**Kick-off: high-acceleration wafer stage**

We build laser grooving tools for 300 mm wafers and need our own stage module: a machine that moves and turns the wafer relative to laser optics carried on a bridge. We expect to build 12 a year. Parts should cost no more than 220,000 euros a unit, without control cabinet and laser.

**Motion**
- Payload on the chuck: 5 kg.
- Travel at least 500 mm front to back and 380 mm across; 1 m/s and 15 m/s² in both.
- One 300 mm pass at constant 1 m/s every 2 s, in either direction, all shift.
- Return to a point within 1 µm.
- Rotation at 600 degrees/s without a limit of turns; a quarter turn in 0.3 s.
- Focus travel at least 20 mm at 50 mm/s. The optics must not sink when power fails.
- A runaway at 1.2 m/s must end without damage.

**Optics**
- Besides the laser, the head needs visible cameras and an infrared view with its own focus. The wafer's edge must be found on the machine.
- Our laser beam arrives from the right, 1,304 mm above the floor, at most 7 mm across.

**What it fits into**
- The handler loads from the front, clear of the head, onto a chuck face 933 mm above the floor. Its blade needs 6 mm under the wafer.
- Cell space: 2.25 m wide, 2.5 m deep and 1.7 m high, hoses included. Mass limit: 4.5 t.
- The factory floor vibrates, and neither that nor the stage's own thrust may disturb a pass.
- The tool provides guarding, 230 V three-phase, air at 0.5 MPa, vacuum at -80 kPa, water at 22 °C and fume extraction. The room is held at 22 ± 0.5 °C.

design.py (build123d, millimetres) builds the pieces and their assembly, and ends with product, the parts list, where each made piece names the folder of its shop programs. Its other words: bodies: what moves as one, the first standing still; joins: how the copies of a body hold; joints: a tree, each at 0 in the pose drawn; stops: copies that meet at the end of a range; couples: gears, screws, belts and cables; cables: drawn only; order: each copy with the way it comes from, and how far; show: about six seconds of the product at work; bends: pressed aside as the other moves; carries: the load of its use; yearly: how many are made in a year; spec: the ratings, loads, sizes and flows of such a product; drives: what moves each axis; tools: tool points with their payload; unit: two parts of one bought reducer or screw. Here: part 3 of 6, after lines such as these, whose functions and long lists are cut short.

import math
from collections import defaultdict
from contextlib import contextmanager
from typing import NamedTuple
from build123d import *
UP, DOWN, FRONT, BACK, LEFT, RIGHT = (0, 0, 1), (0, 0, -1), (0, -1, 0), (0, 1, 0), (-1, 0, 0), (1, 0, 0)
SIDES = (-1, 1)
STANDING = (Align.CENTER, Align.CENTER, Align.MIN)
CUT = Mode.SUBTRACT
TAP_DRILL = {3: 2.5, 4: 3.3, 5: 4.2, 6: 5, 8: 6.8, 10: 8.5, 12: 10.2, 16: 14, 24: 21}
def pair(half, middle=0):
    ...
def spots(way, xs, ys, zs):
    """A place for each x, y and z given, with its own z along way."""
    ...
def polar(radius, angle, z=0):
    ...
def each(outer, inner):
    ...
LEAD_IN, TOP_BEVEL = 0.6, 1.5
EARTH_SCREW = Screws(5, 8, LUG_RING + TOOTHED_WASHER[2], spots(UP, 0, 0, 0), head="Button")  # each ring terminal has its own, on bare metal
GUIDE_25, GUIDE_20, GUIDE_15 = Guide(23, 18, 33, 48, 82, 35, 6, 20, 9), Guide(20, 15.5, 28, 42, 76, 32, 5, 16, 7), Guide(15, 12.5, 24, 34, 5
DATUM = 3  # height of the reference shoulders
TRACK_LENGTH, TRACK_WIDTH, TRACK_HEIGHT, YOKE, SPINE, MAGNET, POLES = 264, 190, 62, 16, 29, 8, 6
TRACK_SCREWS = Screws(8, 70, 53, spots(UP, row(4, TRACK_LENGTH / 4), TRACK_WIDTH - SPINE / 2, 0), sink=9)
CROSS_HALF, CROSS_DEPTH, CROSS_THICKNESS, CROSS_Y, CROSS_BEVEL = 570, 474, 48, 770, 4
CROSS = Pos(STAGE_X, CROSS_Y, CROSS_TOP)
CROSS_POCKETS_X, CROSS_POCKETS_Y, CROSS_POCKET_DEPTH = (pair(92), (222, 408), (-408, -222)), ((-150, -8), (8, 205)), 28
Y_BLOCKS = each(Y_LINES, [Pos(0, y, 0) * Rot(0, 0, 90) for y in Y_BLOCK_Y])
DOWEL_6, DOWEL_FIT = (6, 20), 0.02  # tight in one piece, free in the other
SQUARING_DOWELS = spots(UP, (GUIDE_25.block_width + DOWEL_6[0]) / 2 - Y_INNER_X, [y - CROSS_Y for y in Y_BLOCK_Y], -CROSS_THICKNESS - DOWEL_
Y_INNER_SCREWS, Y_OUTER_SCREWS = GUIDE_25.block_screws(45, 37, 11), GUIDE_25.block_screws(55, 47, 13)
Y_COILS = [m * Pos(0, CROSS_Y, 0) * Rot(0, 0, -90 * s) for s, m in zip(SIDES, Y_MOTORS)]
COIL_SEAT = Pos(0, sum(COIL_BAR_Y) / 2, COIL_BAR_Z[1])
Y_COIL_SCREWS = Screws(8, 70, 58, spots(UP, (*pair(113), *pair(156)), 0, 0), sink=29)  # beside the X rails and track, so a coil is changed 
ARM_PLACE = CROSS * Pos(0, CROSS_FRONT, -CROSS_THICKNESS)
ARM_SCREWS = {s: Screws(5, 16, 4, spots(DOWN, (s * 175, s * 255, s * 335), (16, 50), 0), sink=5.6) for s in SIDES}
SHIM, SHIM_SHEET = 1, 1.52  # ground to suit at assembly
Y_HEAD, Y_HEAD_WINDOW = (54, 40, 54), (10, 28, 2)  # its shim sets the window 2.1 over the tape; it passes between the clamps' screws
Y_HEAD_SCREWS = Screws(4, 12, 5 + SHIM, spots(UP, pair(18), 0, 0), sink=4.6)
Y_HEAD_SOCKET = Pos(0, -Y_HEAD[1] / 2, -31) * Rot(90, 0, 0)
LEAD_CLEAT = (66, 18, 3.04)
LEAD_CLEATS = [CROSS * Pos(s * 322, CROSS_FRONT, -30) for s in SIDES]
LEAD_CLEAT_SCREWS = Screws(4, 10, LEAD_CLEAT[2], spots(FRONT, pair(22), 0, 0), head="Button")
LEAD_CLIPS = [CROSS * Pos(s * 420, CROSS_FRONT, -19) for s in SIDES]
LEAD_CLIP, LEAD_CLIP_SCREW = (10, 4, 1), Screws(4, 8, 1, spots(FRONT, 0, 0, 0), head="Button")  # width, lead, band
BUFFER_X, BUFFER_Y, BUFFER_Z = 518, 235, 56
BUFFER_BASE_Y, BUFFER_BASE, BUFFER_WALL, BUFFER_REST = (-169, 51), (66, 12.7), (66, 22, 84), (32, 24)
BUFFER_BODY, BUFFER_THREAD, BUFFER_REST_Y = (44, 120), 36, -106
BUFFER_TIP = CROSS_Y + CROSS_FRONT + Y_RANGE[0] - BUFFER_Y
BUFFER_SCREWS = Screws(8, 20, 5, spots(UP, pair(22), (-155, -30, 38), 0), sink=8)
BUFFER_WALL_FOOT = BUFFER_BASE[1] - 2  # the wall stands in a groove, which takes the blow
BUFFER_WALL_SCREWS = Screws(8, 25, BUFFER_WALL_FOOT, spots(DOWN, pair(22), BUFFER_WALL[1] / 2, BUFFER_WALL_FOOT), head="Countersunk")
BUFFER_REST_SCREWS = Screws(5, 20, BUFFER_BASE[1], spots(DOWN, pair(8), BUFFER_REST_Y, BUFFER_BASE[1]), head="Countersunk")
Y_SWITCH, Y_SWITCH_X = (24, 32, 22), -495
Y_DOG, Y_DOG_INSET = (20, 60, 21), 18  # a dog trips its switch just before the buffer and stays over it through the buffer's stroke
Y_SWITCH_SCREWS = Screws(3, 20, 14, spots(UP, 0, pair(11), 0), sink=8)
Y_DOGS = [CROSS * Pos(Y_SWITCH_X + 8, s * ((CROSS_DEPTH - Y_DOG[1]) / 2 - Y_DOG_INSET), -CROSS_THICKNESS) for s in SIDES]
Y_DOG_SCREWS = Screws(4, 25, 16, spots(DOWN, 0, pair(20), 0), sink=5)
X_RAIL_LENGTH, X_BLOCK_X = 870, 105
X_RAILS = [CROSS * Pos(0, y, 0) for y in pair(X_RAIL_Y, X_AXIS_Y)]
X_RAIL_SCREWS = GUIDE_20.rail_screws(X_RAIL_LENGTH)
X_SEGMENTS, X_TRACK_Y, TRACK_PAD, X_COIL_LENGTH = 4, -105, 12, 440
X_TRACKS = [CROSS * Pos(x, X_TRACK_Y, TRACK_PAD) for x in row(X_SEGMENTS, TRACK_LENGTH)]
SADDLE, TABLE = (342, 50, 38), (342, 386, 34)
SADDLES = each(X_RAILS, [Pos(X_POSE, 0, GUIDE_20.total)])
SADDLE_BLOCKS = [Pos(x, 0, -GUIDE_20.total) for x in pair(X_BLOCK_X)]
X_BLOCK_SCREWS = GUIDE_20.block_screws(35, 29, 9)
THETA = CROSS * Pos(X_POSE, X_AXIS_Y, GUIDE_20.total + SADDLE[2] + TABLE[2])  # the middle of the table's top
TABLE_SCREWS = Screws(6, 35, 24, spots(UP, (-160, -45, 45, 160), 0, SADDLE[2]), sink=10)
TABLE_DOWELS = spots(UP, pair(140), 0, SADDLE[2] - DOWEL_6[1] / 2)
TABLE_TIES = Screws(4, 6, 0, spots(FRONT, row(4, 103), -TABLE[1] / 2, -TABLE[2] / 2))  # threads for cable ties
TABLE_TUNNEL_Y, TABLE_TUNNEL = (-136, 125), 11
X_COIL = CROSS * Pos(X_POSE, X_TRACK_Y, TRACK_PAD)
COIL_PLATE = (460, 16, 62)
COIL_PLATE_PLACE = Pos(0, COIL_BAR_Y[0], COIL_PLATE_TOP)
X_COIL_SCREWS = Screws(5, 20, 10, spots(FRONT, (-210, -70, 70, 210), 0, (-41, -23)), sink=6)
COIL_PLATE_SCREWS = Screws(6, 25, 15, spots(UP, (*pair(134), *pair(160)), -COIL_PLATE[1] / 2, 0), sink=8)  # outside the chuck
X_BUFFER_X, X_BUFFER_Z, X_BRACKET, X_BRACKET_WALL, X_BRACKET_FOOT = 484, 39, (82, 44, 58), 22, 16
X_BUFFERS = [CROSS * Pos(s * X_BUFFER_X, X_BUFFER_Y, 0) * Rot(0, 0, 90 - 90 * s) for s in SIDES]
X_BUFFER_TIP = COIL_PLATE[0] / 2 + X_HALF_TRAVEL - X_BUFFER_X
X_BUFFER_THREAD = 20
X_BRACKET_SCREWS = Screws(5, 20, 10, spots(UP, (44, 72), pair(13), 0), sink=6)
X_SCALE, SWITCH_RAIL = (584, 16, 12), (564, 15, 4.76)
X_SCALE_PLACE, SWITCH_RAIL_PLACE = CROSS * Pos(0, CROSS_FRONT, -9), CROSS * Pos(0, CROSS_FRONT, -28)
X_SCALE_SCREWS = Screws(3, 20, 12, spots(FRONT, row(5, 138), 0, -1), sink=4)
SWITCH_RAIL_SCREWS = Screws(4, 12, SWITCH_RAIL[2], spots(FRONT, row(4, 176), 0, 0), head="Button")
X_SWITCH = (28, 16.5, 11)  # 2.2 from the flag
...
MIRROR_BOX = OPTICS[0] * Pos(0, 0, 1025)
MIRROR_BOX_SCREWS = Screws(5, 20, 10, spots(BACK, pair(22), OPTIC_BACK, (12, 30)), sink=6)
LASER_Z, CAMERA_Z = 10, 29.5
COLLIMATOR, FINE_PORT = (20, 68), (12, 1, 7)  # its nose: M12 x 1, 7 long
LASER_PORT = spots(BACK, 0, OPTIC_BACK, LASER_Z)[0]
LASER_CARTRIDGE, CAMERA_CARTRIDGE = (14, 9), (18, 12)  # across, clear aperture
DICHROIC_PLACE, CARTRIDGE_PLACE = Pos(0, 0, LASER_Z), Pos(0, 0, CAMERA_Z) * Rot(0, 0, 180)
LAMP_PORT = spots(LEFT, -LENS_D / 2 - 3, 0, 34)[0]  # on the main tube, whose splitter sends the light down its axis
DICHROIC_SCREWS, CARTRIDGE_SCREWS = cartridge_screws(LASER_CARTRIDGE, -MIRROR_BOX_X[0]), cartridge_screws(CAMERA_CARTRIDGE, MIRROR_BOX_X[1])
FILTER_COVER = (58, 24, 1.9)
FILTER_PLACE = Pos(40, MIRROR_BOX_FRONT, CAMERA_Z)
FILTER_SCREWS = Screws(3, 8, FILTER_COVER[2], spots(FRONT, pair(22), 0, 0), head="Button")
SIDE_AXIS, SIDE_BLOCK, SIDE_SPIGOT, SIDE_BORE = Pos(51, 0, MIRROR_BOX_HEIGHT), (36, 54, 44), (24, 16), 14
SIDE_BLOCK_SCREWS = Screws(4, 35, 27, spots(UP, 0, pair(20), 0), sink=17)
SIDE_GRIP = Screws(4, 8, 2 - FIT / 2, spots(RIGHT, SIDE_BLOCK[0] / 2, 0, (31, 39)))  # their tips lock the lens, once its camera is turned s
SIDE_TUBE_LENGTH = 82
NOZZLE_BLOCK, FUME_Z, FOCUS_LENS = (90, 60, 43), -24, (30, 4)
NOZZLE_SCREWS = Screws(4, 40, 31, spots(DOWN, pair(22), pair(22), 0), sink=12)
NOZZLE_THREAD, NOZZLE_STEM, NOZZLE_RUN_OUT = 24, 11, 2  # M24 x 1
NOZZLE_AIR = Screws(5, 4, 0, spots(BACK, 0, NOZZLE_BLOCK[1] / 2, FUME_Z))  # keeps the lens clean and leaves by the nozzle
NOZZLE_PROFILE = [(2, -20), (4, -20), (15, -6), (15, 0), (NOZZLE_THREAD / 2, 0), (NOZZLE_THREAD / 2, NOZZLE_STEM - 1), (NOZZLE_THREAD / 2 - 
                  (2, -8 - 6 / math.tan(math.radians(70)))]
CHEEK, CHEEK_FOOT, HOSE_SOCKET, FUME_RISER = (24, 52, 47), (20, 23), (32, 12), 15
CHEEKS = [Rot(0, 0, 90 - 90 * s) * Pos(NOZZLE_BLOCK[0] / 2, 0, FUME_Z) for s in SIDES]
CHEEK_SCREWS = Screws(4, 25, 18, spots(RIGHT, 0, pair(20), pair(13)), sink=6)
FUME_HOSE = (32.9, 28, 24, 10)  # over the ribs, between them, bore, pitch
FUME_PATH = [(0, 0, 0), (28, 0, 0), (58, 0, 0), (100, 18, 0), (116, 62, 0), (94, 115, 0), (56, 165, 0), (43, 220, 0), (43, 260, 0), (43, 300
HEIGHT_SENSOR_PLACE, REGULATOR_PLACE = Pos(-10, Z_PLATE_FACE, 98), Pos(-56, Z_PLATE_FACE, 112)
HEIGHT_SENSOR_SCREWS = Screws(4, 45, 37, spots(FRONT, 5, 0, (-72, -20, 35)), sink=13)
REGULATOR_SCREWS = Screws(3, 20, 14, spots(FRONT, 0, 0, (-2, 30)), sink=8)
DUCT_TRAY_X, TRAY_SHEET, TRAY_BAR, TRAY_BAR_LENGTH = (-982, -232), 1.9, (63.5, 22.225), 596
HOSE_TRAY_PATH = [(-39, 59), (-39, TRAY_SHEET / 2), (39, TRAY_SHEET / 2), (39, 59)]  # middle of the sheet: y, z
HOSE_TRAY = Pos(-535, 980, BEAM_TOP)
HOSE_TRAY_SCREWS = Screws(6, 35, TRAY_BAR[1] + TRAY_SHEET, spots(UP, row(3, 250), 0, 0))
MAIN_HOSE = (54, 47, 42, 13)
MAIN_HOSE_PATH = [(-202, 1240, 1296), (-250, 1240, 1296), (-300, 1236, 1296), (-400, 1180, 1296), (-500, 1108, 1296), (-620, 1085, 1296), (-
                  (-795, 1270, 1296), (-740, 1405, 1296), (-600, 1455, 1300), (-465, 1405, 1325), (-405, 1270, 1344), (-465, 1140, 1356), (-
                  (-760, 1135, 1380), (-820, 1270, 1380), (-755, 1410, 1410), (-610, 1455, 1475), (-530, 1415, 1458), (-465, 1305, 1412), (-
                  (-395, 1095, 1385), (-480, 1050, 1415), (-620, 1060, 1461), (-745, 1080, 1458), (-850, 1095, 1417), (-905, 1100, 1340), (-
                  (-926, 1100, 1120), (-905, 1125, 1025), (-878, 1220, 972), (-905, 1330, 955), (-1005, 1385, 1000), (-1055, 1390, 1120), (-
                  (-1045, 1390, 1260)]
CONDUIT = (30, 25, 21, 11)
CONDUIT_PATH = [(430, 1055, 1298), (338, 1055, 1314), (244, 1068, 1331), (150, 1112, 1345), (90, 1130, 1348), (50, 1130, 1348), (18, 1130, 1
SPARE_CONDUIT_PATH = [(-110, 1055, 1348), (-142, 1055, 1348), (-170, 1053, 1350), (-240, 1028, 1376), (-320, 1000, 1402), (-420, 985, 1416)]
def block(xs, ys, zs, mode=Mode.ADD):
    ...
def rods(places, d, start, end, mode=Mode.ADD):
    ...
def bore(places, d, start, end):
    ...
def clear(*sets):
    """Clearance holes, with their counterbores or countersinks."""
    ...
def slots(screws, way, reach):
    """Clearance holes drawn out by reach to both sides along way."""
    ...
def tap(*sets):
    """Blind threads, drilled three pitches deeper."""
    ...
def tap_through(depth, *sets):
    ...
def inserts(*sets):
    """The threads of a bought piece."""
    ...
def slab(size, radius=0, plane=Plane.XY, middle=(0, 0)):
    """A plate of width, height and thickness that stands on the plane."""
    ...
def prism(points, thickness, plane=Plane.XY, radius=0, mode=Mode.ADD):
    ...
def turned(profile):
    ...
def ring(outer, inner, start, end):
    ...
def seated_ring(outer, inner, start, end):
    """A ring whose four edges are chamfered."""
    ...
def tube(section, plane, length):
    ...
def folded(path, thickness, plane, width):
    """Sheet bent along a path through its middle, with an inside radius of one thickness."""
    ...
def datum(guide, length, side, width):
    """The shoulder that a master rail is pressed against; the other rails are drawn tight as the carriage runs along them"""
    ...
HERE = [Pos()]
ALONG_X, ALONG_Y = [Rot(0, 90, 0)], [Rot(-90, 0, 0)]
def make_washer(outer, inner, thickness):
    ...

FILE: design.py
def make_y_read_head():
    with BuildPart() as head:
        slab(Y_HEAD, 3, Plane.XY.offset(-Y_HEAD[2]))
        slab(Y_HEAD_WINDOW, 2, Plane.XY.offset(-Y_HEAD[2] - Y_HEAD_WINDOW[2]))
        bore([Y_HEAD_SOCKET], 12, -8, 0)
        inserts(Y_HEAD_SCREWS)
    return head.part


def make_head_shim():
    with BuildPart() as shim:
        slab((*Y_HEAD[:2], SHIM), 3)
        clear(Y_HEAD_SCREWS._replace(sink=0))
    return shim.part


def make_encoder_plug():
    with BuildPart() as plug:
        turned([(0, -7), (6, -7), (6, 0), (8, 0), (8, 9), (7, 9), (7, 20), (0, 20)])
    return plug.part


def make_lead_cleat():
    with BuildPart() as cleat:
        slab(LEAD_CLEAT, 4, Plane.XZ)
        bore(spots(FRONT, pair(6), 0, -2), 4.5, 0, LEAD_CLEAT[2])  # for a cable tie
        clear(LEAD_CLEAT_SCREWS)
    return cleat.part


def make_lead_clip():
    width, lead, band = LEAD_CLIP
    with BuildPart() as clip:
        slab((width, 12, band), 2, Plane.XZ, (0, -1))
        loop = spots(RIGHT, 0, -lead / 2 - band, -8)
        rods(loop, lead + 2 * band - 0.1, -width / 2, width / 2)
        bore(loop, lead, -width / 2, width / 2)
        clear(LEAD_CLIP_SCREW)
    return clip.part


def make_buffer_base():
    with BuildPart() as base:
        slab((BUFFER_BASE[0], BUFFER_BASE_Y[1] - BUFFER_BASE_Y[0], BUFFER_BASE[1]), 5, middle=(0, sum(BUFFER_BASE_Y) / 2))
        block(pair(BUFFER_BASE[0]), (-0.05, BUFFER_WALL[1] + 0.05), (BUFFER_WALL_FOOT, BUFFER_BASE[1]), CUT)
        clear(BUFFER_SCREWS, BUFFER_WALL_SCREWS, BUFFER_REST_SCREWS)
    return base.part


def make_buffer_wall():
    with BuildPart() as wall:
        block(pair(BUFFER_WALL[0] / 2), (0, BUFFER_WALL[1]), (BUFFER_WALL_FOOT, BUFFER_WALL[2]))
        chamfer(wall.edges().filter_by(Axis.Y).group_by(Axis.Z)[-1], 3)
        bore(spots(BACK, 0, 0, BUFFER_Z), BUFFER_THREAD + 0.5, 0, BUFFER_WALL[1])
        tap(BUFFER_WALL_SCREWS)
    return wall.part


def make_buffer_rest():
    with BuildPart() as rest:
        block(pair(BUFFER_REST[0] / 2), pair(BUFFER_REST[1] / 2, BUFFER_REST_Y), (BUFFER_BASE[1], BUFFER_Z - 14))
        bore(spots(BACK, 0, BUFFER_REST_Y, BUFFER_Z), BUFFER_BODY[0] + 0.2, -BUFFER_REST[1], BUFFER_REST[1])
        tap(BUFFER_REST_SCREWS)
    return rest.part


def make_y_buffer():
    radius, length = BUFFER_BODY[0] / 2, BUFFER_BODY[1]
    with BuildPart() as buffer:
        turned([(0, -length), (radius - 2, -length), (radius, 2 - length), (radius, 0), (BUFFER_THREAD / 2, 0), (BUFFER_THREAD / 2, 62), (6, 62),
                (6, BUFFER_TIP - 14), (13, BUFFER_TIP - 14), (13, BUFFER_TIP), (0, BUFFER_TIP)])
        rods(spots(DOWN, 0, 10, -length), 11, 0, 3)  # damping adjuster
        bore(spots(DOWN, 0, -11, -length), 5, -2, 0)  # filling screw
    return buffer.part


def make_x_buffer():
    radius = X_BUFFER_THREAD / 2
    with BuildPart() as buffer:
        turned([(0, X_BUFFER_TIP), (7, X_BUFFER_TIP), (7, X_BUFFER_TIP + 8), (3, X_BUFFER_TIP + 8), (3, -12), (radius, -12), (radius, 88), (radius - 2, 90), (0, 90)])
    return buffer.part


def make_y_switch():
    with BuildPart() as switch:
        slab(Y_SWITCH, 2)
        clear(Y_SWITCH_SCREWS)
    return switch.part


def make_y_dog():
    with BuildPart() as dog:
        slab(Y_DOG, plane=Plane.XY.offset(-Y_DOG[2]))
        clear(Y_DOG_SCREWS)
    return dog.part


def make_cross_beam():
    pad_length = X_SEGMENTS * TRACK_LENGTH
    with BuildPart() as beam:
        block(pair(CROSS_HALF), pair(CROSS_DEPTH / 2), (-CROSS_THICKNESS, 0))
        chamfer(beam.edges().filter_by(Axis.Z), 10)
        chamfer(beam.faces().sort_by(Axis.Z)[-1].edges(), CROSS_BEVEL)
        block(pair(pad_length / 2), (X_TRACK_Y, X_TRACK_Y + TRACK_WIDTH), (0, TRACK_PAD))
        with Locations(CROSS.inverse() * X_RAILS[0]):
            datum(GUIDE_20, X_RAIL_LENGTH, -1, 8)
        with BuildSketch(Plane.XY.offset(-CROSS_THICKNESS)):
            for xs in CROSS_POCKETS_X:
                for ys in CROSS_POCKETS_Y:
                    with Locations((sum(xs) / 2, sum(ys) / 2)):
                        RectangleRounded(xs[1] - xs[0], ys[1] - ys[0], 14)
        extrude(amount=CROSS_POCKET_DEPTH, mode=CUT)
        bore(SQUARING_DOWELS, DOWEL_6[0] - DOWEL_FIT, 0, DOWEL_6[1] + 2)
        through = [Y_INNER_SCREWS.at(*Y_BLOCKS[:4]), Y_OUTER_SCREWS.at(*Y_BLOCKS[4:]), Y_COIL_SCREWS.at(*each(Y_COILS, [COIL_SEAT]))]
        clear(*(screws.inside(CROSS) for screws in through))
        tapped = [X_RAIL_SCREWS.at(*X_RAILS), TRACK_SCREWS.at(*X_TRACKS), X_BRACKET_SCREWS.at(*X_BUFFERS), TOWER_SCREWS.at(TOWER), X_TRAY_SCREWS.at(X_TRAY_PLACE),
                  *(ARM_SCREWS[s].at(ARM_PLACE) for s in SIDES), Y_DOG_SCREWS.at(*Y_DOGS),
                  X_SCALE_SCREWS.at(X_SCALE_PLACE), SWITCH_RAIL_SCREWS.at(SWITCH_RAIL_PLACE), LEAD_CLEAT_SCREWS.at(*LEAD_CLEATS), LEAD_CLIP_SCREW.at(*LEAD_CLIPS)]
        tap(*(screws.inside(CROSS) for screws in tapped))
    return beam.part


# ================================================================ X axis
def make_saddle():
    with BuildPart() as saddle:
        slab((*SADDLE[:2], SADDLE[2] + DATUM), 3, Plane.XY.offset(-DATUM))
        block(pair(SADDLE[0]), (-GUIDE_20.block_width / 2, SADDLE[1]), (-DATUM, 0), CUT)  # leaves a shoulder for the blocks
        clear(X_BLOCK_SCREWS.at(*SADDLE_BLOCKS))
        bore(TABLE_DOWELS, DOWEL_6[0] - DOWEL_FIT, 0, DOWEL_6[1])
        tap(TABLE_SCREWS, FLAG_SCREWS.at(FLAG_PLACE).inside(SADDLES[0]))
    return saddle.part


def make_table():
    with BuildPart() as table:
        slab(TABLE, 6, Plane.XY.offset(-TABLE[2]))
        chamfer(table.faces().sort_by(Axis.Z)[-1].edges(), TOP_BEVEL)
        block(pair(TABLE[0] / 2), TABLE_TUNNEL_Y, (-TABLE[2], TABLE_TUNNEL - TABLE[2]), CUT)  # over the magnet track
        through = [TABLE_SCREWS.at(*SADDLES), COIL_PLATE_SCREWS.at(X_COIL * COIL_PLATE_PLACE), MANIFOLD_SCREWS["Table"].at(MANIFOLDS["Table"][0])]
        clear(*(screws.inside(THETA) for screws in through))
        bore(each([THETA.inverse()], each(SADDLES[:1], TABLE_DOWELS)), DOWEL_6[0] + DOWEL_FIT, 0, DOWEL_6[1] + 2)
        bore(HOUSING_DOWELS, DOWEL_6[0] - DOWEL_FIT, 0, DOWEL_6[1])
        bore(HERE, UNION_PILOT[0] + FIT, -UNION_PILOT[1] - 2, 0)
        tap(HOUSING_SCREWS, UNION_SCREWS, GUARD_FOOT_SCREWS.at(*GUARD_POSTS), MAST_SCREWS.at(MAST_PLACE).inside(THETA), TABLE_TIES)
    return table.part


def make_coil_plate():
    with BuildPart() as plate:
        slab((COIL_PLATE[0], COIL_PLATE[2], COIL_PLATE[1]), 5, Plane.XZ, (0, -COIL_PLATE[2] / 2))
        clear(X_COIL_SCREWS)
        tap(COIL_PLATE_SCREWS)
    return plate.part


def make_x_buffer_bracket():
    length, width, height = X_BRACKET
    with BuildPart() as bracket:
        block((0, length), pair(width / 2), (0, X_BRACKET_FOOT))
        block((0, X_BRACKET_WALL), pair(width / 2), (0, height))
        bore(spots(RIGHT, 0, 0, X_BUFFER_Z), X_BUFFER_THREAD + 0.5, 0, X_BRACKET_WALL)
        clear(X_BRACKET_SCREWS)
    return bracket.part


def make_x_scale():
    with BuildPart() as spar:
        block(pair(X_SCALE[0] / 2), (-X_SCALE[1], 0), pair(X_SCALE[2] / 2))
        clear(X_SCALE_SCREWS)
    return spar.part


def make_switch_rail():
    with BuildPart() as strip:
        slab(SWITCH_RAIL, 2, Plane.XZ)
        clear(SWITCH_RAIL_SCREWS)
        tap_through(SWITCH_RAIL[2], X_SWITCH_SCREWS.at(*X_SWITCHES))
    return strip.part


def make_x_switch():
    with BuildPart() as switch:
        block(pair(X_SWITCH[0] / 2), (-X_SWITCH[1], 0), pair(X_SWITCH[2] / 2))
        clear(X_SWITCH_SCREWS)
    return switch.part

def make_flag():
    with BuildPart() as flag:
        folded(FLAG_PATH, FLAG_THICKNESS, Plane.YZ.offset(-FLAG_WIDTH / 2), FLAG_WIDTH)
        slab((*FLAG_TAB, FLAG_THICKNESS), 3, Plane.XZ, (0, -FLAG_TAB[1] / 2))
        clear(FLAG_SCREWS)
        slots(X_HEAD_SCREWS.at(X_HEAD_PLACE), UP, X_HEAD_SLOT)
    return flag.part


def make_x_read_head():
    with BuildPart() as head:
        block(pair(X_HEAD[0] / 2), (0, X_HEAD[1]), pair(X_HEAD[2] / 2))
        inserts(X_HEAD_SCREWS)
    return head.part


# ================================================================ Theta axis
HOUSING_OUTSIDE = [(HOUSING_FLANGE[0] / 2 - 1, 0), (HOUSING_FLANGE[0] / 2, 1), (HOUSING_FLANGE[0] / 2, HOUSING_FLANGE[1] - 1), (HOUSING_FLANGE[0] / 2 - 1, HOUSING_FLANGE[1]),
                   (HOUSING_D / 2, HOUSING_FLANGE[1]), (HOUSING_D / 2, HOUSING_TOP - 1), (HOUSING_D / 2 - 1, HOUSING_TOP)]
HOUSING_INSIDE = [(BEARING_D / 2 + 1, HOUSING_TOP), (BEARING_D / 2 + FIT / 2, HOUSING_TOP - 1), (BEARING_D / 2 + FIT / 2, BEARING_Z), (65, BEARING_Z), (65, MOTOR_Z[1] + 4),
                  (STATOR_D / 2 - 2, MOTOR_Z[1] + 4), (STATOR_D / 2 - 2, MOTOR_Z[1]), ((STATOR_D + GLUE) / 2, MOTOR_Z[1]), ((STATOR_D + GLUE) / 2, 1), (STATOR_D / 2 + 1, 0)]
SHAFT_PROFILE = [(25, MOTOR_Z[0]), (ROTOR_BORE / 2 - 1, MOTOR_Z[0]), ((ROTOR_BORE - GLUE) / 2, MOTOR_Z[0] + 1), ((ROTOR_BORE - GLUE) / 2, MOTOR_Z[1]), (40, MOTOR_Z[1]),
                 (40, MOTOR_Z[1] + 5), (55, MOTOR_Z[1] + 5), (55, BEARING_Z), ((BEARING_BORE - FIT) / 2, BEARING_Z), ((BEARING_BORE - FIT) / 2, BEARING_Z + 4),
                 (BEARING_BORE / 2 - 1, BEARING_Z + 5), (25, BEARING_Z + 5)]
HUB_PROFILE = [(SPINDLE_D / 2 + 1.5, HUB_Z - 5), (BEARING_BORE / 2 - 1, HUB_Z - 5), ((BEARING_BORE - FIT) / 2, HUB_Z - 4), ((BEARING_BORE - FIT) / 2, HUB_Z), (55, HUB_Z),
               (55, HUB_FLANGE_Z), (HUB_D / 2, HUB_FLANGE_Z), (HUB_D / 2, ENCODER_Z), ((ENCODER_RING[1] - FIT) / 2, ENCODER_Z),
               ((ENCODER_RING[1] - FIT) / 2, HUB_SHOULDER - 1), (ENCODER_RING[1] / 2 - 1, HUB_SHOULDER), (HUB_SPIGOT / 2, HUB_SHOULDER), (HUB_SPIGOT / 2, HUB_TOP - 1), (HUB_SPIGOT / 2 - 1, HUB_TOP),
               (SPINDLE_D / 2 + 0.5, HUB_TOP), (SPINDLE_D / 2 + 0.5, HUB_Z - 4)]
PORTS = [Rot(0, 0, angle) * spots(RIGHT, HOUSING_FLANGE[0] / 2, 0, PORT_Z)[0] for angle in PORT_ANGLES]


def make_theta_housing():
    with BuildPart() as housing:
        turned(HOUSING_OUTSIDE + HOUSING_INSIDE)
        clear(HOUSING_SCREWS)
        bore(HOUSING_DOWELS, DOWEL_6[0] + DOWEL_FIT, 0, DOWEL_6[1] + HOUSING_FLANGE[1])
        tap_through(BEARING_Z - MOTOR_Z[1] - 4, OUTER_RING_SCREWS)
        tap(THETA_HEAD_SCREWS.at(*THETA_HEADS))
        bore(PORTS, PORT_D, (STATOR_D - HOUSING_FLANGE[0]) / 2 - 2, 1)
    return housing.part


def make_theta_stator():
    with BuildPart() as stator:
        seated_ring(STATOR_D, STATOR_BORE, *MOTOR_Z)
        with BuildSketch(Plane.XY.offset(MOTOR_Z[0])):
            with PolarLocations(STATOR_BORE / 2 + 2, 24):
                Rectangle(6, 2.5)  # slot openings
        extrude(amount=MOTOR_Z[1] - MOTOR_Z[0], mode=CUT)
    return stator.part


def make_theta_rotor():
    with BuildPart() as rotor:
        seated_ring(ROTOR_D, ROTOR_BORE, *MOTOR_Z)
        with BuildSketch(Plane.XY.offset(MOTOR_Z[0])):
            with PolarLocations(ROTOR_D / 2, 22):
                Rectangle(6, 2)  # gaps between the magnets
        extrude(amount=MOTOR_Z[1] - MOTOR_Z[0], mode=CUT)
    return rotor.part


def make_theta_shaft():
    with BuildPart() as shaft:
        turned(SHAFT_PROFILE)
        tap_through(BEARING_Z - MOTOR_Z[1] - 5, INNER_RING_SCREWS)
    return shaft.part


def raceway(gap):
    middle, radius = BEARING_Z + BEARING_WIDTH / 2, BEARING_SPLIT / 2 + gap
    return [(radius, BEARING_Z), (radius, middle - 5), (radius + 5, middle), (radius, middle + 5), (radius, HUB_Z)]


def bearing_seat(radius, way):
    return [(radius + way * LEAD_IN, HUB_Z), (radius, HUB_Z - LEAD_IN), (radius, BEARING_Z + LEAD_IN), (radius + way * LEAD_IN, BEARING_Z)]


def make_bearing_outer_ring():
    with BuildPart() as outer:
        turned([*raceway(0.04), *bearing_seat(BEARING_D / 2, -1)])
        clear(OUTER_RING_SCREWS)
    return outer.part


def make_bearing_inner_ring():
    with BuildPart() as inner:
        turned([*raceway(0), *bearing_seat(BEARING_BORE / 2, 1)])
        clear(INNER_RING_SCREWS)
    return inner.part


def make_theta_hub():
    with BuildPart() as hub:
        turned(HUB_PROFILE)
        clear(INNER_RING_SCREWS)
        bore(OUTER_RING_SCREWS.spots, ACCESS_HOLE, 0, HUB_TOP - BEARING_Z)  # to reach the bearing's screws
        tap_through(HUB_SHOULDER - HUB_FLANGE_Z, CARRIER_SCREWS)
        tap_through(ENCODER_Z - HUB_FLANGE_Z, ENCODER_SCREWS)
        tap(COLLAR_SCREWS.at(COLLAR_PLACE))
    return hub.part


def make_spindle_collar():
    with BuildPart() as collar:
        slab(COLLAR, 3)
        bore(HERE, SPINDLE_D + FIT, 0, COLLAR[2])
        clear(COLLAR_SCREWS)
        tap_through(COLLAR[1] / 2, COLLAR_GRIP)
    return collar.part


def make_encoder_ring():
    with BuildPart() as scale_ring:
        seated_ring(*ENCODER_RING[:2], ENCODER_Z, ENCODER_Z + ENCODER_RING[2])
        clear(ENCODER_SCREWS)
    return scale_ring.part


def make_theta_read_head():
    with BuildPart() as head:
        slab((14, 36, 33), 2)
        clear(THETA_HEAD_SCREWS)
    return head.part


def make_union_body():
    with BuildPart() as body:
        rods(HERE, 58, 0, UNION_SCREWS.grip)
        rods(HERE, UNION_D, 0, UNION_HEIGHT)
        rods(HERE, UNION_PILOT[0], -UNION_PILOT[1], 0)
        bore(HERE, SPINDLE_D + 0.06, 16, UNION_HEIGHT)
        bore(HERE, 26.06, 40, 50.06)
        bore(HERE, VACUUM_BORE, 5, 16)
        bore([Rot(0, 0, PORT_ANGLES[1]) * spots(RIGHT, 0, 0, PORT_Z)[0]], 6, 0, UNION_D / 2)  # vacuum
        bore([Rot(0, 0, LIFT_AIR_ANGLE) * spots(RIGHT, 0, 0, PORT_Z)[0]], 6, 11, UNION_D / 2)  # air for the lift pins
        bore(spots(UP, *polar(13.5, LIFT_AIR_ANGLE)), 3, PORT_Z, AIR_GROOVE_Z[1])
        bore(HERE, 31, *AIR_GROOVE_Z)
        clear(UNION_SCREWS)
    return body.part


SPINDLE_TOP = CHUCK.position.Z + CHUCK_CENTRE_POCKET - SEAL_GAP


def make_union_spindle():
    with BuildPart() as spindle:
        rods(HERE, SPINDLE_D, 17, SPINDLE_TOP)
        chamfer(spindle.faces().sort_by(Axis.Z)[-1].edges(), LEAD_IN)
        block(pair(SPINDLE_D / 2), (SPINDLE_FLAT, SPINDLE_D), (HUB_TOP, HUB_TOP + COLLAR[2]), CUT)
        rods(HERE, 26, 40.03, 50.03)
        bore(HERE, VACUUM_BORE, 17, SPINDLE_TOP)
        for port in SPINDLE_PORTS.spots:  # lift air, from the body's groove up to each port
            rise = sum(AIR_GROOVE_Z) / 2 - port.position.Z
            bore([Pos(port.position + Vector(0, 0, rise)) * Rot(port.orientation)], 2, -4, 0)
            bore(spots(UP, *(port * Pos(0, 0, -3.5)).position), 2, rise, 0)
        inserts(SPINDLE_PORTS)
        with BuildSketch(Plane.XY.offset(SPINDLE_TOP)):
            Circle(SEAL[0] / 2 + SEAL_GROOVE[0])
            Circle(SEAL[0] / 2, mode=CUT)
        extrude(amount=-SEAL_GROOVE[1], mode=CUT)
    return spindle.part


def make_guard():
    outer, wall = GUARD_TUBE
    with BuildPart() as guard:
        ring(outer, outer - 2 * wall, *GUARD_Z)
        with Locations(*each(GUARD_POSTS, [Pos(0, -5, GUARD_Z[0])])):
            Box(GUARD_POST[0] + 10, 10, GUARD_Z[1] - GUARD_Z[0], align=STANDING, mode=CUT)  # flats for the posts
        tap_through(wall, GUARD_UPPER.at(*GUARD_POSTS))
    return guard.part


def make_guard_post():
    with BuildPart() as plate:
        slab(GUARD_POST, 3, Plane.XZ, (0, GUARD_POST[1] / 2))
        clear(GUARD_UPPER, GUARD_LOWER)
    return plate.part


def make_guard_foot():
    with BuildPart() as foot:
        slab(GUARD_FOOT, 2, middle=(0, GUARD_FOOT[1] / 2))
        clear(GUARD_FOOT_SCREWS)
        tap(GUARD_LOWER)
    return foot.part


def make_chuck_carrier():
    with BuildPart() as carrier:
        ring(*CARRIER[:2], HUB_SHOULDER, HUB_TOP)
        clear(CARRIER_SCREWS)
        bore(CHUCK_DOWELS, DOWEL_6[0] - DOWEL_FIT, 0, CARRIER[2])
        tap_through(CARRIER[2], CHUCK_SCREWS.at(CHUCK), LIFT_SCREWS.at(*LIFT_PINS))
    return carrier.part


def make_chuck():
    seat = CHUCK_HEIGHT - CERAMIC - BOND_LINE
    with BuildPart() as chuck:
        rods(HERE, CHUCK_D, 0, CHUCK_HEIGHT)
        chamfer(chuck.faces().sort_by(Axis.Z)[-1].edges(), TOP_BEVEL)
        bore(HERE, CERAMIC_D + 2 * GLUE, seat, CHUCK_HEIGHT)
        with BuildSketch(Plane.XY.offset(seat)):  # vacuum grooves under the porous plates
            for radius in reversed(VACUUM_RINGS):
                Circle(radius + VACUUM_GROOVE[0] / 2)
                Circle(radius - VACUUM_GROOVE[0] / 2, mode=CUT)
            Rectangle(2 * VACUUM_RINGS[-1], VACUUM_GROOVE[0])
        extrude(amount=-VACUUM_GROOVE[1], mode=CUT)
        with BuildSketch() as hollows:  # ribbed underside
            Circle(CHUCK_HOLLOW[2])
            Circle(CHUCK_HOLLOW[1], mode=CUT)
            with PolarLocations(CHUCK_D / 4, CHUCK_RIBS, 30):
                Rectangle(CHUCK_D / 2, CHUCK_RIB, mode=CUT)
            fillet(hollows.vertices(), 10)
        extrude(amount=CHUCK_POCKET, mode=CUT)
        bore(HERE, 2 * CHUCK_HOLLOW[0], 0, CHUCK_CENTRE_POCKET)
        bore(HERE, VACUUM_BORE, 0, CHUCK_HEIGHT)
        bore(each([CHUCK.inverse()], LIFT_PINS), LIFT_BODY[0] + 1, 0, CHUCK_HEIGHT)
        bore(each([CHUCK.inverse()], CHUCK_DOWELS), DOWEL_6[0] + DOWEL_FIT, 0, DOWEL_6[1] + 2)
        clear(CHUCK_SCREWS)
    return chuck.part


def make_porous_disc():
    with BuildPart() as disc:
        rods(HERE, CERAMIC_ZONE - 2 * GLUE, CHUCK_HEIGHT - CERAMIC, CHUCK_HEIGHT)
        bore(each([CHUCK.inverse()], LIFT_PINS), 11, 0, CHUCK_HEIGHT + SHIM)
    return disc.part


def make_porous_ring():
    with BuildPart() as outer:
        ring(CERAMIC_D, CERAMIC_ZONE, CHUCK_HEIGHT - CERAMIC, CHUCK_HEIGHT)
    return outer.part


def make_lift_cylinder():
    with BuildPart() as cylinder:
        slab((LIFT_BODY[0], 30, LIFT_SCREWS.grip), 3)
        rods(HERE, LIFT_BODY[0], 0, LIFT_BODY[1])
        block((LIFT_PORT.spots[0].position.X, 0), pair(4), (0, 8))  # inlet boss
        bore(HERE, LIFT_BORE + 0.06, 6, 11 + LIFT_STROKE)
        bore(HERE, 3.06, 3.5, LIFT_BODY[1])
        bore(LIFT_PORT.spots, 1, LIFT_PORT.spots[0].position.X, 0)
        inserts(LIFT_PORT)
        clear(LIFT_SCREWS)
    return cylinder.part


def make_lift_pin():
    with BuildPart() as pin:
        turned([(0, 6), (LIFT_BORE / 2, 6), (LIFT_BORE / 2, 11), (1.5, 11), (1.5, LIFT_CUP_Z + 2.5), (0, LIFT_CUP_Z + 2.5)])
    return pin.part


def make_lift_cup():
    with BuildPart() as cup:
        turned([(r, LIFT_CUP_Z + z) for r, z in ((1.3, 0), (2.8, 0), (2.8, 2.5), (4, 5), (3.2, 5), (2, 3.5), (0, 3.5), (0, 2.5), (1.3, 2.5))])
    return cup.part


def make_chuck_shim():
    return make_washer(*CHUCK_SHIM)


# ================================================================ Cable loops and manifolds
def loop_end_taps(end):
    return CLAMP_SCREWS.at(end), LOOP_PLUG_SCREWS.at(end * PLUG_BEHIND)


def make_loop_clamp():
    with BuildPart() as clamp:
        slab(CLAMP, 2)
        block(pair(PODS * POD / 2 + 0.5), pair(CLAMP[1]), (0, LOOP_GRIP), CUT)
        clear(CLAMP_SCREWS)
    return clamp.part


def make_loop_plug():
    with BuildPart() as plug:
        slab(LOOP_PLUG, 4)
        clear(LOOP_PLUG_SCREWS)
    return plug.part


def make_y_tray():
    with BuildPart() as tray:
        slab(Y_TRAY, 5)
        clear(Y_TRAY_SCREWS)
        tap_through(TRAY, *loop_end_taps(Y_TRAY_PLACE.inverse() * Y_FIXED_END))
    return tray.part


def make_x_tray():
    with BuildPart() as tray:
        slab(X_TRAY, 5)
        clear(X_TRAY_SCREWS, MANIFOLD_SCREWS["Beam"].at(MANIFOLDS["Beam"][0]).inside(X_TRAY_PLACE))
        tap_through(TRAY, *loop_end_taps(X_TRAY_PLACE.inverse() * X_FIXED_END))
    return tray.part


def make_tower():
    with BuildPart() as tower:
        tube(TOWER_TUBE, Plane.XY, TOWER_HEIGHT)
    return tower.part


def make_tower_deck():
    (left, right), (front, back), (x, y) = pair(TOWER_DECK[0] / 2), pair(TOWER_DECK[1] / 2), TOWER_DECK_NOTCH
    with BuildPart() as deck:
        prism([(left, front), (x, front), (x, y), (right, y), (right, back), (left, back)], TOWER_DECK[2], radius=5)
        clear(TOWER_SCREWS.at(TOWER).inside(TOWER_DECK_PLACE), MANIFOLD_SCREWS["Tower"].at(MANIFOLDS["Tower"][0]).inside(TOWER_DECK_PLACE))
        tap_through(TOWER_DECK[2], *loop_end_taps(TOWER_DECK_PLACE.inverse() * Y_MOVING_END), SPACER_STUDS.at(TOWER_BOARD).inside(TOWER_DECK_PLACE),
                    EARTH_SCREW.at(TOWER_EARTH).inside(TOWER_DECK_PLACE))
    return deck.part


def make_mast():
    with BuildPart() as mast:
        slab(MAST, 2, Plane.XZ.offset(-MAST[2]), (0, MAST[1] / 2))
        with BuildSketch(Plane.XZ):
            with Locations((0, MAST_WINDOW_Z)):
                RectangleRounded(*MAST_WINDOW, 8)
        extrude(amount=-MAST[2], mode=CUT)
        clear(MAST_SCREWS)
        tap(MAST_DECK_SCREWS)
        tap_through(MAST[2], EARTH_SCREW.at(MAST_EARTH))
    return mast.part


def make_mast_deck():
    with BuildPart() as deck:
        slab((MAST_DECK_X[1] - MAST_DECK_X[0], MAST_DECK_DEPTH, MAST_DECK), 5, Plane.XY.offset(MAST[1]), (sum(MAST_DECK_X) / 2, MAST_DECK_DEPTH / 2))
        with BuildSketch(Plane(X_MOVING_END * PLUG_BEHIND)):
            RectangleRounded(88, 40, 6)  # the leads drop through
        extrude(amount=-MAST_DECK, mode=CUT)
        clear(MAST_DECK_SCREWS)
        tap_through(MAST_DECK, *loop_end_taps(X_MOVING_END))
    return deck.part


def manifold(name):
    _, height, _ = MANIFOLDS[name]
    with BuildPart() as body:
        slab((*MANIFOLD, height))
        block(pair(4), (-MANIFOLD[1] / 2 - 5, 0), (0, height))  # stiffening rib
        for ports in FITTINGS[name]:
            inserts(ports)
            bore(ports.spots, TAP_DRILL[ports.m], -MANIFOLD[0] / 2, 0)
        tap(MANIFOLD_SCREWS[name])
    return body.part


def make_table_manifold():
    return manifold("Table")


def make_beam_manifold():
    return manifold("Beam")


def make_tower_manifold():
    return manifold("Tower")


def make_sensor_board():
    with BuildPart() as board:
        slab(BOARD)
        bore(spots(UP, *BOARD_HOLES, 0), 3.2, 0, BOARD[2])
    return board.part


# ================================================================ Focus slides
def make_z_base():
    width, thickness, length = Z_BASE
    with BuildPart() as base:
        block(pair(width / 2), (-thickness, 0), (0, length))
        block(pair(Z_CHANNEL / 2), (-thickness, -Z_FLOOR), (0, length), CUT)
        block((-width / 2, Z_RAILS[0].position.X - GUIDE_15.width / 2), (-thickness - DATUM, -thickness), (0, length))  # the master rail's shoulder
        clear(Z_BASE_SCREWS)
        bore(each([Z_STOP_PLACE], Z_STOP_DOWEL), DOWEL_6[0] - DOWEL_FIT, -Z_FLOOR, DOWEL_6[1])
        bore(each([SEAT_PLACE], SEAT_DOWELS), DOWEL_6[0] - DOWEL_FIT, 0, DOWEL_6[1])
        tap_through(Z_FLOOR, SUPPORT_SCREWS.at(SUPPORT_PLACE), Z_STOP_SCREWS.at(Z_STOP_PLACE))
        tap(Z_RAIL_SCREWS.at(*Z_RAILS), SEAT_SCREWS.at(SEAT_PLACE), Z_SWITCH_SCREWS.at(*Z_SWITCHES.values()), Z_BASE_PLUGS)
    return base.part


def make_ball_screw():
    with BuildPart() as screw:
        turned([(0, -100), (SCREW_D / 2, -100), (SCREW_D / 2, 0), (JOURNAL_D / 2, 0), (JOURNAL_D / 2, 38), (SCREW_END_D / 2, 38), (SCREW_END_D / 2, 57.5), (SCREW_END_D / 2 - 0.5, 58), (0, 58)])
    return screw.part


def make_ball_nut():
    across, flats, thickness = NUT_FLANGE
    with BuildPart() as nut:
        rods(HERE, across, -thickness, 0)
        block(pair(across), pair(flats / 2), (-thickness, 0), Mode.INTERSECT)
        rods(HERE, NUT_D, 0, NUT_BLOCK[1] - 2)
        bore(HERE, SCREW_D + 0.06, -thickness, NUT_BLOCK[1])
        clear(NUT_SCREWS)
    return nut.part


def make_nut_block():
    with BuildPart() as carrier:
        block(pair(NUT_BLOCK[0] / 2), (Z_PLATE_BACK - Z_AXIS, NUT_FLANGE[1] / 2), (0, NUT_BLOCK[1]))
        bore(HERE, NUT_D + 0.05, 0, NUT_BLOCK[1])
        tap(NUT_SCREWS, NUT_BLOCK_SCREWS)
    return carrier.part


def make_support_housing():
    foot = -Z_AXIS - Z_FLOOR
    with BuildPart() as housing:
        block(pair(SUPPORT[0] / 2), (foot - SUPPORT_SCREWS.grip, foot), (0, SUPPORT[1]))
        block(pair(17), (-18, 0), (0, SUPPORT[1]))
        bore(HERE, 20.06, 0, SUPPORT[1])
        bore(HERE, 26.06, 4.97, 20.03)
        clear(SUPPORT_SCREWS)
    return housing.part


def make_support_bearing():
    with BuildPart() as sleeve:
        turned([(JOURNAL_D / 2, 0), (10, 0), (10, 5), (13, 5), (13, 20), (10, 20), (10, 35), (JOURNAL_D / 2, 35)])
    return sleeve.part


def make_coupling():
    with BuildPart() as coupling:
        turned([(SCREW_END_D / 2, 0), (17, 0), (17, 14), (14, 14), (14, 18), (17, 18), (17, 22), (14, 22), (14, 26), (17, 26), (17, 40), (SERVO_SHAFT / 2, 40),
                (SERVO_SHAFT / 2, 25), (SCREW_END_D / 2, 25)])
    return coupling.part


def make_z_stop():
    with BuildPart() as stop:
        block(pair(Z_STOP[0] / 2), (-Z_STOP[1], 0), (-Z_STOP[2], 0))
        clear(Z_STOP_SCREWS)
        bore(Z_STOP_DOWEL, DOWEL_6[0] + DOWEL_FIT, 0, DOWEL_6[1])
    return stop.part


def make_bumper():
    with BuildPart() as pad:
        slab(BUMPER, 1)
    return pad.part


def make_z_dog():
    with BuildPart() as dog:
        slab(Z_DOG, 2, Plane.XZ.offset(-Z_DOG[2]))
        tap_through(Z_DOG[2], Z_DOG_SCREWS)
    return dog.part


def make_motor_seat():
    with BuildPart() as seat:
        slab(MOTOR_SEAT, 2, middle=(0, -Z_AXIS - MOTOR_SEAT[1] / 2))
        bore(HERE, SERVO_PILOT + 0.04, 0, MOTOR_SEAT[2])
        clear(SEAT_SCREWS)
        bore(SEAT_DOWELS, DOWEL_6[0] + DOWEL_FIT, 0, DOWEL_6[1] + MOTOR_SEAT[2])
        tap_through(MOTOR_SEAT[2], SERVO_SCREWS.at(SERVO_PLACE))
        tap(*HOOD_SCREWS)
    return seat.part


def make_servo_case():
    size, length = SERVO
    with BuildPart() as case:
        slab((size, size, length - 28), 5)
        slab((size - 4, size - 4, length), 14)  # brake and encoder
        bore(SERVO_SCREWS.spots, 17, SERVO_SCREWS.grip, length)
        block(pair(13), (-size / 2 - 2, 0), (55, 81))
        rods(spots(FRONT, 0, -size / 2, 68), 23, 0, 10)  # round connector
        rods(HERE, SERVO_PILOT, -3, 0)
        bore(HERE, SERVO_SHAFT + 0.06, -3, 60)
        bore(HERE, 40.06, 9.97, 50.03)
        clear(SERVO_SCREWS)
    return case.part


def make_servo_rotor():
    with BuildPart() as rotor:
        rods(HERE, SERVO_SHAFT, -35, 58)
        rods(HERE, 40, 10, 50)
    return rotor.part


def make_motor_hood():
    with BuildPart() as hood:
        folded(HOOD_PATH, HOOD_THICKNESS, Plane.XZ.offset(-HOOD_DEPTH / 2), HOOD_DEPTH)
        clear(*HOOD_SCREWS)
    return hood.part


def make_z_switch():
    with BuildPart() as switch:
        block((0, Z_SWITCH[0]), (Z_SWITCH_FACE + 0.5, Z_SWITCH_FACE + Z_SWITCH[1]), pair(Z_SWITCH[2] / 2))
        rods(spots(BACK, Z_DOG_X - Z_BASE[0] / 2, Z_SWITCH_FACE, Z_SWITCH_EYES), 12, 0, 1)
        clear(Z_SWITCH_SCREWS)
    return switch.part


def slide_holes(side):
    clear(Z_BLOCK_SCREWS.at(*Z_BLOCKS), NUT_BLOCK_SCREWS.at(NUT_PLACE), Z_DOG_SCREWS.at(Z_DOGS[side]))


def make_main_plate():
    with BuildPart() as plate:
        prism(MAIN_PLATE_OUTLINE, Z_PLATE, Plane.XZ.offset(-Z_PLATE_BACK), 6)
        slide_holes(-1)
        bore(COUPLING_ACCESS, 11, 0, Z_PLATE)
        bore([Z_SLIDES[0].inverse() * MIRROR_BOX * LASER_PORT], COLLIMATOR[0] + 2, 0, Z_PLATE)
        clear(MIRROR_BOX_SCREWS.at(MIRROR_BOX).inside(Z_SLIDES[0]))
        tap_through(Z_PLATE, LENS_SEAT_SCREWS.at(CLAMP_PLACES[0]).inside(Z_SLIDES[0]))
        tap(HEIGHT_SENSOR_SCREWS.at(HEIGHT_SENSOR_PLACE), REGULATOR_SCREWS.at(REGULATOR_PLACE), MAIN_PLATE_PLUGS)
    return plate.part


def make_side_plate():
    with BuildPart() as plate:
        slab((SIDE_PLATE_X[1] - SIDE_PLATE_X[0], SIDE_PLATE_Z[1] - SIDE_PLATE_Z[0], Z_PLATE), 4, Plane.XZ.offset(-Z_PLATE_BACK), (sum(SIDE_PLATE_X) / 2, sum(SIDE_PLATE_Z) / 2))
        slide_holes(1)
        tap_through(Z_PLATE, LENS_SEAT_SCREWS.at(CLAMP_PLACES[1]).inside(Z_SLIDES[1]))
        tap(GRID_SCREWS)
    return plate.part


def make_grid_plate():
    with BuildPart() as plate:
        prism(GRID_OUTLINE, GRID_THICKNESS, Plane.XZ.offset(-Z_PLATE_FACE), 2)
        bore([p for x, z in GRID_HOLES for p in spots(FRONT, x, Z_PLATE_FACE, z)], GRID_HOLE, 0, GRID_THICKNESS)
        clear(GRID_SCREWS)
    return plate.part


# ================================================================ Optics
def make_lens_seat():
    with BuildPart() as seat:
        block(LENS_SEAT_X, (CLAMP_GAP / 2, OPTIC_BACK), pair(LENS_CLAMP_HEIGHT / 2))
        bore(HERE, LENS_D, -LENS_CLAMP_HEIGHT, LENS_CLAMP_HEIGHT)
        clear(LENS_SEAT_SCREWS)
        tap(LENS_CAP_SCREWS)
    return seat.part


def make_lens_cap():
    with BuildPart() as cap:
        block(pair(LENS_CAP[0] / 2), (-LENS_CAP[1], -CLAMP_GAP / 2), pair(LENS_CLAMP_HEIGHT / 2))
        bore(HERE, LENS_D, -LENS_CLAMP_HEIGHT, LENS_CLAMP_HEIGHT)
        clear(LENS_CAP_SCREWS)
    return cap.part


LENS_LENGTH = LENS_Z[1] - LENS_Z[0]
MOUNT_D, MOUNT_PITCH, MOUNT_LENGTH = C_MOUNT


def mount_nose(z):
    ring(MOUNT_D, 18, z, z + MOUNT_LENGTH)


def mount_socket(z):
    bore(HERE, MOUNT_D, z, z + MOUNT_LENGTH + 2)


def fine_port(port, depth):
    d, pitch, length = FINE_PORT
    bore([port], d, -length - 2 * pitch, 0)
    bore([port], d - pitch, -depth, 0)


def lens_tube(clamp_z, *ports):
    with BuildPart() as barrel:
        turned([(9, 0), (LENS_D / 2, 0), (LENS_D / 2, 160), (16, 164), (16, LENS_LENGTH), (9, LENS_LENGTH)])
        for z in pair((LENS_CLAMP_HEIGHT + 3.1) / 2, clamp_z - LENS_Z[0]):
            ring(LENS_D + 3, LENS_D - 2, z - 1.5, z + 1.5)  # collars on each side of the clamping band
        for port in ports:
            rods([port], 18, -8, 0)
            bore([port], FINE_PORT[0], -15, 0)
        mount_nose(LENS_LENGTH)
        mount_socket(0)
    return barrel.part


def make_main_tube():
    return lens_tube(CLAMP_PLACES[0].position.Z, LAMP_PORT)


def make_review_tube():
    return lens_tube(CLAMP_PLACES[1].position.Z)


def make_objective():
    with BuildPart() as lens:
        turned([(9, -24), (17, -24), (19, -22), (19, -12), (20, -12), (20, 0), (9, 0)])
        mount_nose(0)
    return lens.part


def make_head_lamp():
    with BuildPart() as lamp:
        turned([(0, -FINE_PORT[2]), (FINE_PORT[0] / 2, -FINE_PORT[2]), (FINE_PORT[0] / 2, 0), (8, 0), (8, 22), (7, 23), (0, 23)])
    return lamp.part


def make_collimator():
    (across, length), (nose_d, _, nose_length) = COLLIMATOR, FINE_PORT
    with BuildPart() as barrel:
        turned([(0, 1 - nose_length), (4, 1 - nose_length), (4, -nose_length), (nose_d / 2, -nose_length), (nose_d / 2, 0), (across / 2, 0), (across / 2, length - 20),
                (6, length - 18), (6, length), (0, length)])  # lens at the nose, keyed fibre socket at the far end
    return barrel.part


def make_main_camera():
    with BuildPart() as camera:
        slab((82, 70, 61), 3)
        rods(spots(FRONT, pair(34), -35, (6, 55)), 3.8, 0, 0.8)  # cover screws
        mount_socket(0)
        block(pair(20), pair(6, -12), (53, 61), CUT)
    return camera.part


def make_camera_plug():
    with BuildPart() as plug:
        prism([(-29, 61), (29, 61), (29, 68), (18, 88), (-18, 88), (-29, 68)], 24, Plane.XZ)
        block(pair(20), pair(6, -12), (54, 61))
    return plug.part

def make_illuminator():
    with BuildPart() as housing:
        slab((112, 80, 52), 3, Plane.XY.offset(4), (-6, 0))
        slab((58, 80, 82), 3, Plane.XY.offset(4), (-33, 0))
        rods(HERE, 44, 0, 86)
        mount_socket(0)
        mount_nose(86)
        bore(spots(UP, 36, -20, 0), 12, 48, 56)
    return housing.part


def make_fibre_plug():
    with BuildPart() as plug:
        prism([(-12, 56), (16, 56), (16, 78), (-12, 84)], 34, Plane.XZ.offset(-17))
        rods(HERE, 12, 49, 56)
    return plug.part


def make_review_camera():
    with BuildPart() as camera:
        slab((106, 72, 76), 6, Plane.XY.offset(20), (-9, 0))
        slab((84, 64, 20), 4, middle=(-18, 0))
        rods(spots(FRONT, (-50, -8, 34), -36, (30, 86)), 6, 0, 1.5)  # cover screws
        rods(spots(FRONT, -26, -36, (38, 62, 86)) + spots(FRONT, (-50, 34), -36, 62), 4.5, 0, 1.2)
        rods(spots(FRONT, (-28, 6), -32, 7), 4.5, 0, 1.2)
        mount_socket(0)
    return camera.part


def make_mirror_box():
    left, right = MIRROR_BOX_X
    outline = [(left, MIRROR_BOX_FRONT), (right, MIRROR_BOX_FRONT), (right, OPTIC_BACK - 16), (46, OPTIC_BACK - 16), (30, OPTIC_BACK), (left, OPTIC_BACK)]
    with BuildPart() as box:
        prism(outline, MIRROR_BOX_HEIGHT)
        fillet(box.edges().filter_by(Axis.Z).sort_by_distance((*outline[3], 0))[0], 12)
        bore(HERE, BEAM_BORE, 0, MIRROR_BOX_HEIGHT)
        bore(spots(LEFT, 0, 0, LASER_Z), LASER_CARTRIDGE[0], 0, -left)
        bore(spots(RIGHT, 0, 0, CAMERA_Z), CAMERA_CARTRIDGE[0], 0, right)
        bore([SIDE_AXIS], SIDE_BORE, CAMERA_Z - MIRROR_BOX_HEIGHT, 0)
        fine_port(LASER_PORT, OPTIC_BACK)
        bore(each([FILTER_PLACE], spots(BACK, 0, 0, 0)), 11, 0, -MIRROR_BOX_FRONT)  # to the cartridge's filter slot
        tap(MIRROR_BOX_SCREWS, NOZZLE_SCREWS, SIDE_BLOCK_SCREWS.at(SIDE_AXIS), FILTER_SCREWS.at(FILTER_PLACE), DICHROIC_SCREWS.at(DICHROIC_PLACE), CARTRIDGE_SCREWS.at(CARTRIDGE_PLACE))
    return box.part


def cartridge(size, screws, ways, mirrors):
    """A sleeve along x on an oval flange, with ways for the light (place, start, end) and glass at 45 degrees across them."""
    (across, aperture), face = size, screws.spots[0].position.X
    with BuildPart() as sleeve:
        rods(ALONG_X, across - FIT, face, across / 2)
        slab((across + 16, across + 2, screws.grip), across / 2, Plane.YZ.offset(face - screws.grip))
        for place, start, end in ways:
            bore([place], aperture, start, end)
        rods(mirrors, across - 1, -0.5, 0.5)
        clear(screws)
    return sleeve.part


def make_mirror_cartridge():  # beam splitter and fold mirror
    across, fold = CAMERA_CARTRIDGE[0], Pos(-SIDE_AXIS.position.X, 0, 0)
    ways = [(Pos(), -across, across), (fold, 0, across), (fold * ALONG_X[0], 0, SIDE_AXIS.position.X)]
    return cartridge(CAMERA_CARTRIDGE, CARTRIDGE_SCREWS, ways, each([Pos(), fold], [Rot(0, 45, 0)]))


def laser_cartridge(screws):
    across = LASER_CARTRIDGE[0]
    return cartridge(LASER_CARTRIDGE, screws, [(Pos(), -across, across), (ALONG_Y[0], 0, across)], [Rot(45, 0, 0)])


def make_dichroic():
    return laser_cartridge(DICHROIC_SCREWS)


def make_filter_cover():
    with BuildPart() as cover:
        slab(FILTER_COVER, 2, Plane.XZ)
        clear(FILTER_SCREWS)
    return cover.part


def make_side_block():
    with BuildPart() as holder:
        slab(SIDE_BLOCK, 2)
        bore(HERE, SIDE_SPIGOT[0], 0, SIDE_BLOCK[2])
        clear(SIDE_BLOCK_SCREWS)
        tap_through(SIDE_BLOCK[0] / 2, SIDE_GRIP)
    return holder.part


def make_side_lens():
    with BuildPart() as barrel:
        ring(28, 16, 0, SIDE_TUBE_LENGTH)
        ring(SIDE_SPIGOT[0] - FIT, 16, -SIDE_SPIGOT[1], 0)
        mount_nose(SIDE_TUBE_LENGTH)
    return barrel.part


def make_side_camera():
    with BuildPart() as camera:
        slab((34, 44, 86), 3)
        block((-30, 0), pair(22), (44, 86))
        mount_socket(0)
    return camera.part


def make_nozzle_block():
    with BuildPart() as body:
        slab(NOZZLE_BLOCK, 2, Plane.XY.offset(-NOZZLE_BLOCK[2]))
        bore(HERE, NOZZLE_THREAD - 1, -NOZZLE_BLOCK[2], 0)
        bore(HERE, NOZZLE_THREAD, -NOZZLE_BLOCK[2], NOZZLE_STEM + 2 - NOZZLE_BLOCK[2])
        bore(HERE, NOZZLE_THREAD + 0.5, -NOZZLE_BLOCK[2], NOZZLE_RUN_OUT + 1 - NOZZLE_BLOCK[2])
        bore(HERE, FOCUS_LENS[0] + GLUE, -FOCUS_LENS[1] - 0.2, 0)
        inserts(NOZZLE_AIR)
        bore(NOZZLE_AIR.spots, TAP_DRILL[NOZZLE_AIR.m], -NOZZLE_BLOCK[1] / 2, 0)
        clear(NOZZLE_SCREWS)
        tap(CHEEK_SCREWS.at(*CHEEKS))
    return body.part


def make_focus_lens():
    with BuildPart() as lens:
        rods(HERE, FOCUS_LENS[0], 0, FOCUS_LENS[1])
    return lens.part


def make_nozzle():
    with BuildPart() as nozzle:
        turned(NOZZLE_PROFILE)
    return nozzle.part


def make_cheek():
    thickness, width, height = CHEEK
    top, toe, neck = height / 2, -height / 2 - CHEEK_FOOT[1], CHEEK_FOOT[0] / 2
    with BuildPart() as cheek:
        prism([(-width / 2, top), (-width / 2, -top), (-neck, -top - 12), (-neck, toe), (neck, toe), (neck, -top - 12), (width / 2, -top), (width / 2, top)], thickness, Plane.YZ)
        fillet([edge for edge in cheek.edges().filter_by(Axis.X) if abs(edge.center().Z + top + 12) < 0.1], 7)
        bore(ALONG_X, FUME_HOSE[2] - 2, 0, thickness)
        bore(ALONG_X, HOSE_SOCKET[0], thickness - HOSE_SOCKET[1], thickness)
        bore(spots(BACK, pair(5.5, thickness / 2), 0, toe + 7), 7, -neck - 2, neck + 2)  # the fumes enter here and from below
        bore(spots(UP, 11, 0, toe), FUME_RISER, 0, -toe - 5)
        clear(CHEEK_SCREWS)
    return cheek.part


def ribbed(points, sizes, cuff=26):
    """A corrugated hose along a smooth path, with a plain cuff at each end."""
    over, between, inside, pitch = sizes
    with BuildPart() as hose:
        path = Edge.make_spline([Vector(p) for p in points], [Vector(points[1]) - Vector(points[0]), Vector(points[-1]) - Vector(points[-2])])
        length = path.length
        count = round((length - 2 * cuff) / pitch)
        outer = [(0, over), *((cuff + k * (length - 2 * cuff) / (2 * count), between if k % 2 else over) for k in range(2 * count + 1)), (length, over)]
        inner = [(s, inside) for s, _ in [outer[0], *outer[1:-2:4], outer[-2], outer[-1]]]
        planes, across = {}, Plane((0, 0, 0), z_dir=path % 0).x_dir
        for s, _ in outer:
            way = path % (s / length)
            across = (across - way * across.dot(way)).normalized()
            planes[s] = Plane(path @ (s / length), across, way)
        rims = [[Wire.make_circle(d / 2, planes[s]) for s, d in side] for side in (outer, inner)]
        walls = [face for side in rims for face in Shell.make_loft(side, ruled=True).faces()]
        add(Solid(Shell(walls + [Face(rims[0][end], [rims[1][end]]) for end in (0, -1)])), clean=False)
    return hose.part


def make_fume_hose():
    return ribbed(FUME_PATH, FUME_HOSE, 16)


def make_main_hose():
    return ribbed(MAIN_HOSE_PATH, MAIN_HOSE)


def make_conduit():
    return ribbed(CONDUIT_PATH, CONDUIT, 8)


def make_spare_conduit():
    return ribbed(SPARE_CONDUIT_PATH, CONDUIT, 8)


def make_height_sensor():
    with BuildPart() as sensor:
        slab((42, 175, 50), 3, Plane.XZ)
        rods(spots(DOWN, 0, -28, -87.5), 22, 0, 10)
        rods(spots(FRONT, pair(16), -50, (-76, -13, 60)), 5, 0, 1)  # cover screws
        clear(HEIGHT_SENSOR_SCREWS)
    return sensor.part


def make_regulator():
    with BuildPart() as regulator:
        for z in (-2, 30):
            slab((21, 19, 22), 2, Plane.XZ, (0, z))
        rods(spots(UP, 0, -11, 0), 9, -46, 48)
        rods(spots(UP, 0, -11, 0), 14, -38, -24)
        clear(REGULATOR_SCREWS)
    return regulator.part


# ================================================================ On the bridge
def make_tray_bar():
    with BuildPart() as bar:
        slab((TRAY_BAR_LENGTH, *TRAY_BAR))
        clear(HOSE_TRAY_SCREWS)
    return bar.part


def make_hose_tray():
    with BuildPart() as tray:
        folded(HOSE_TRAY_PATH, TRAY_SHEET, Plane.YZ.offset(DUCT_TRAY_X[0] - HOSE_TRAY.position.X), DUCT_TRAY_X[1] - DUCT_TRAY_X[0])
        clear(HOSE_TRAY_SCREWS.at(Pos(0, 0, -TRAY_BAR[1])))
    return tray.part
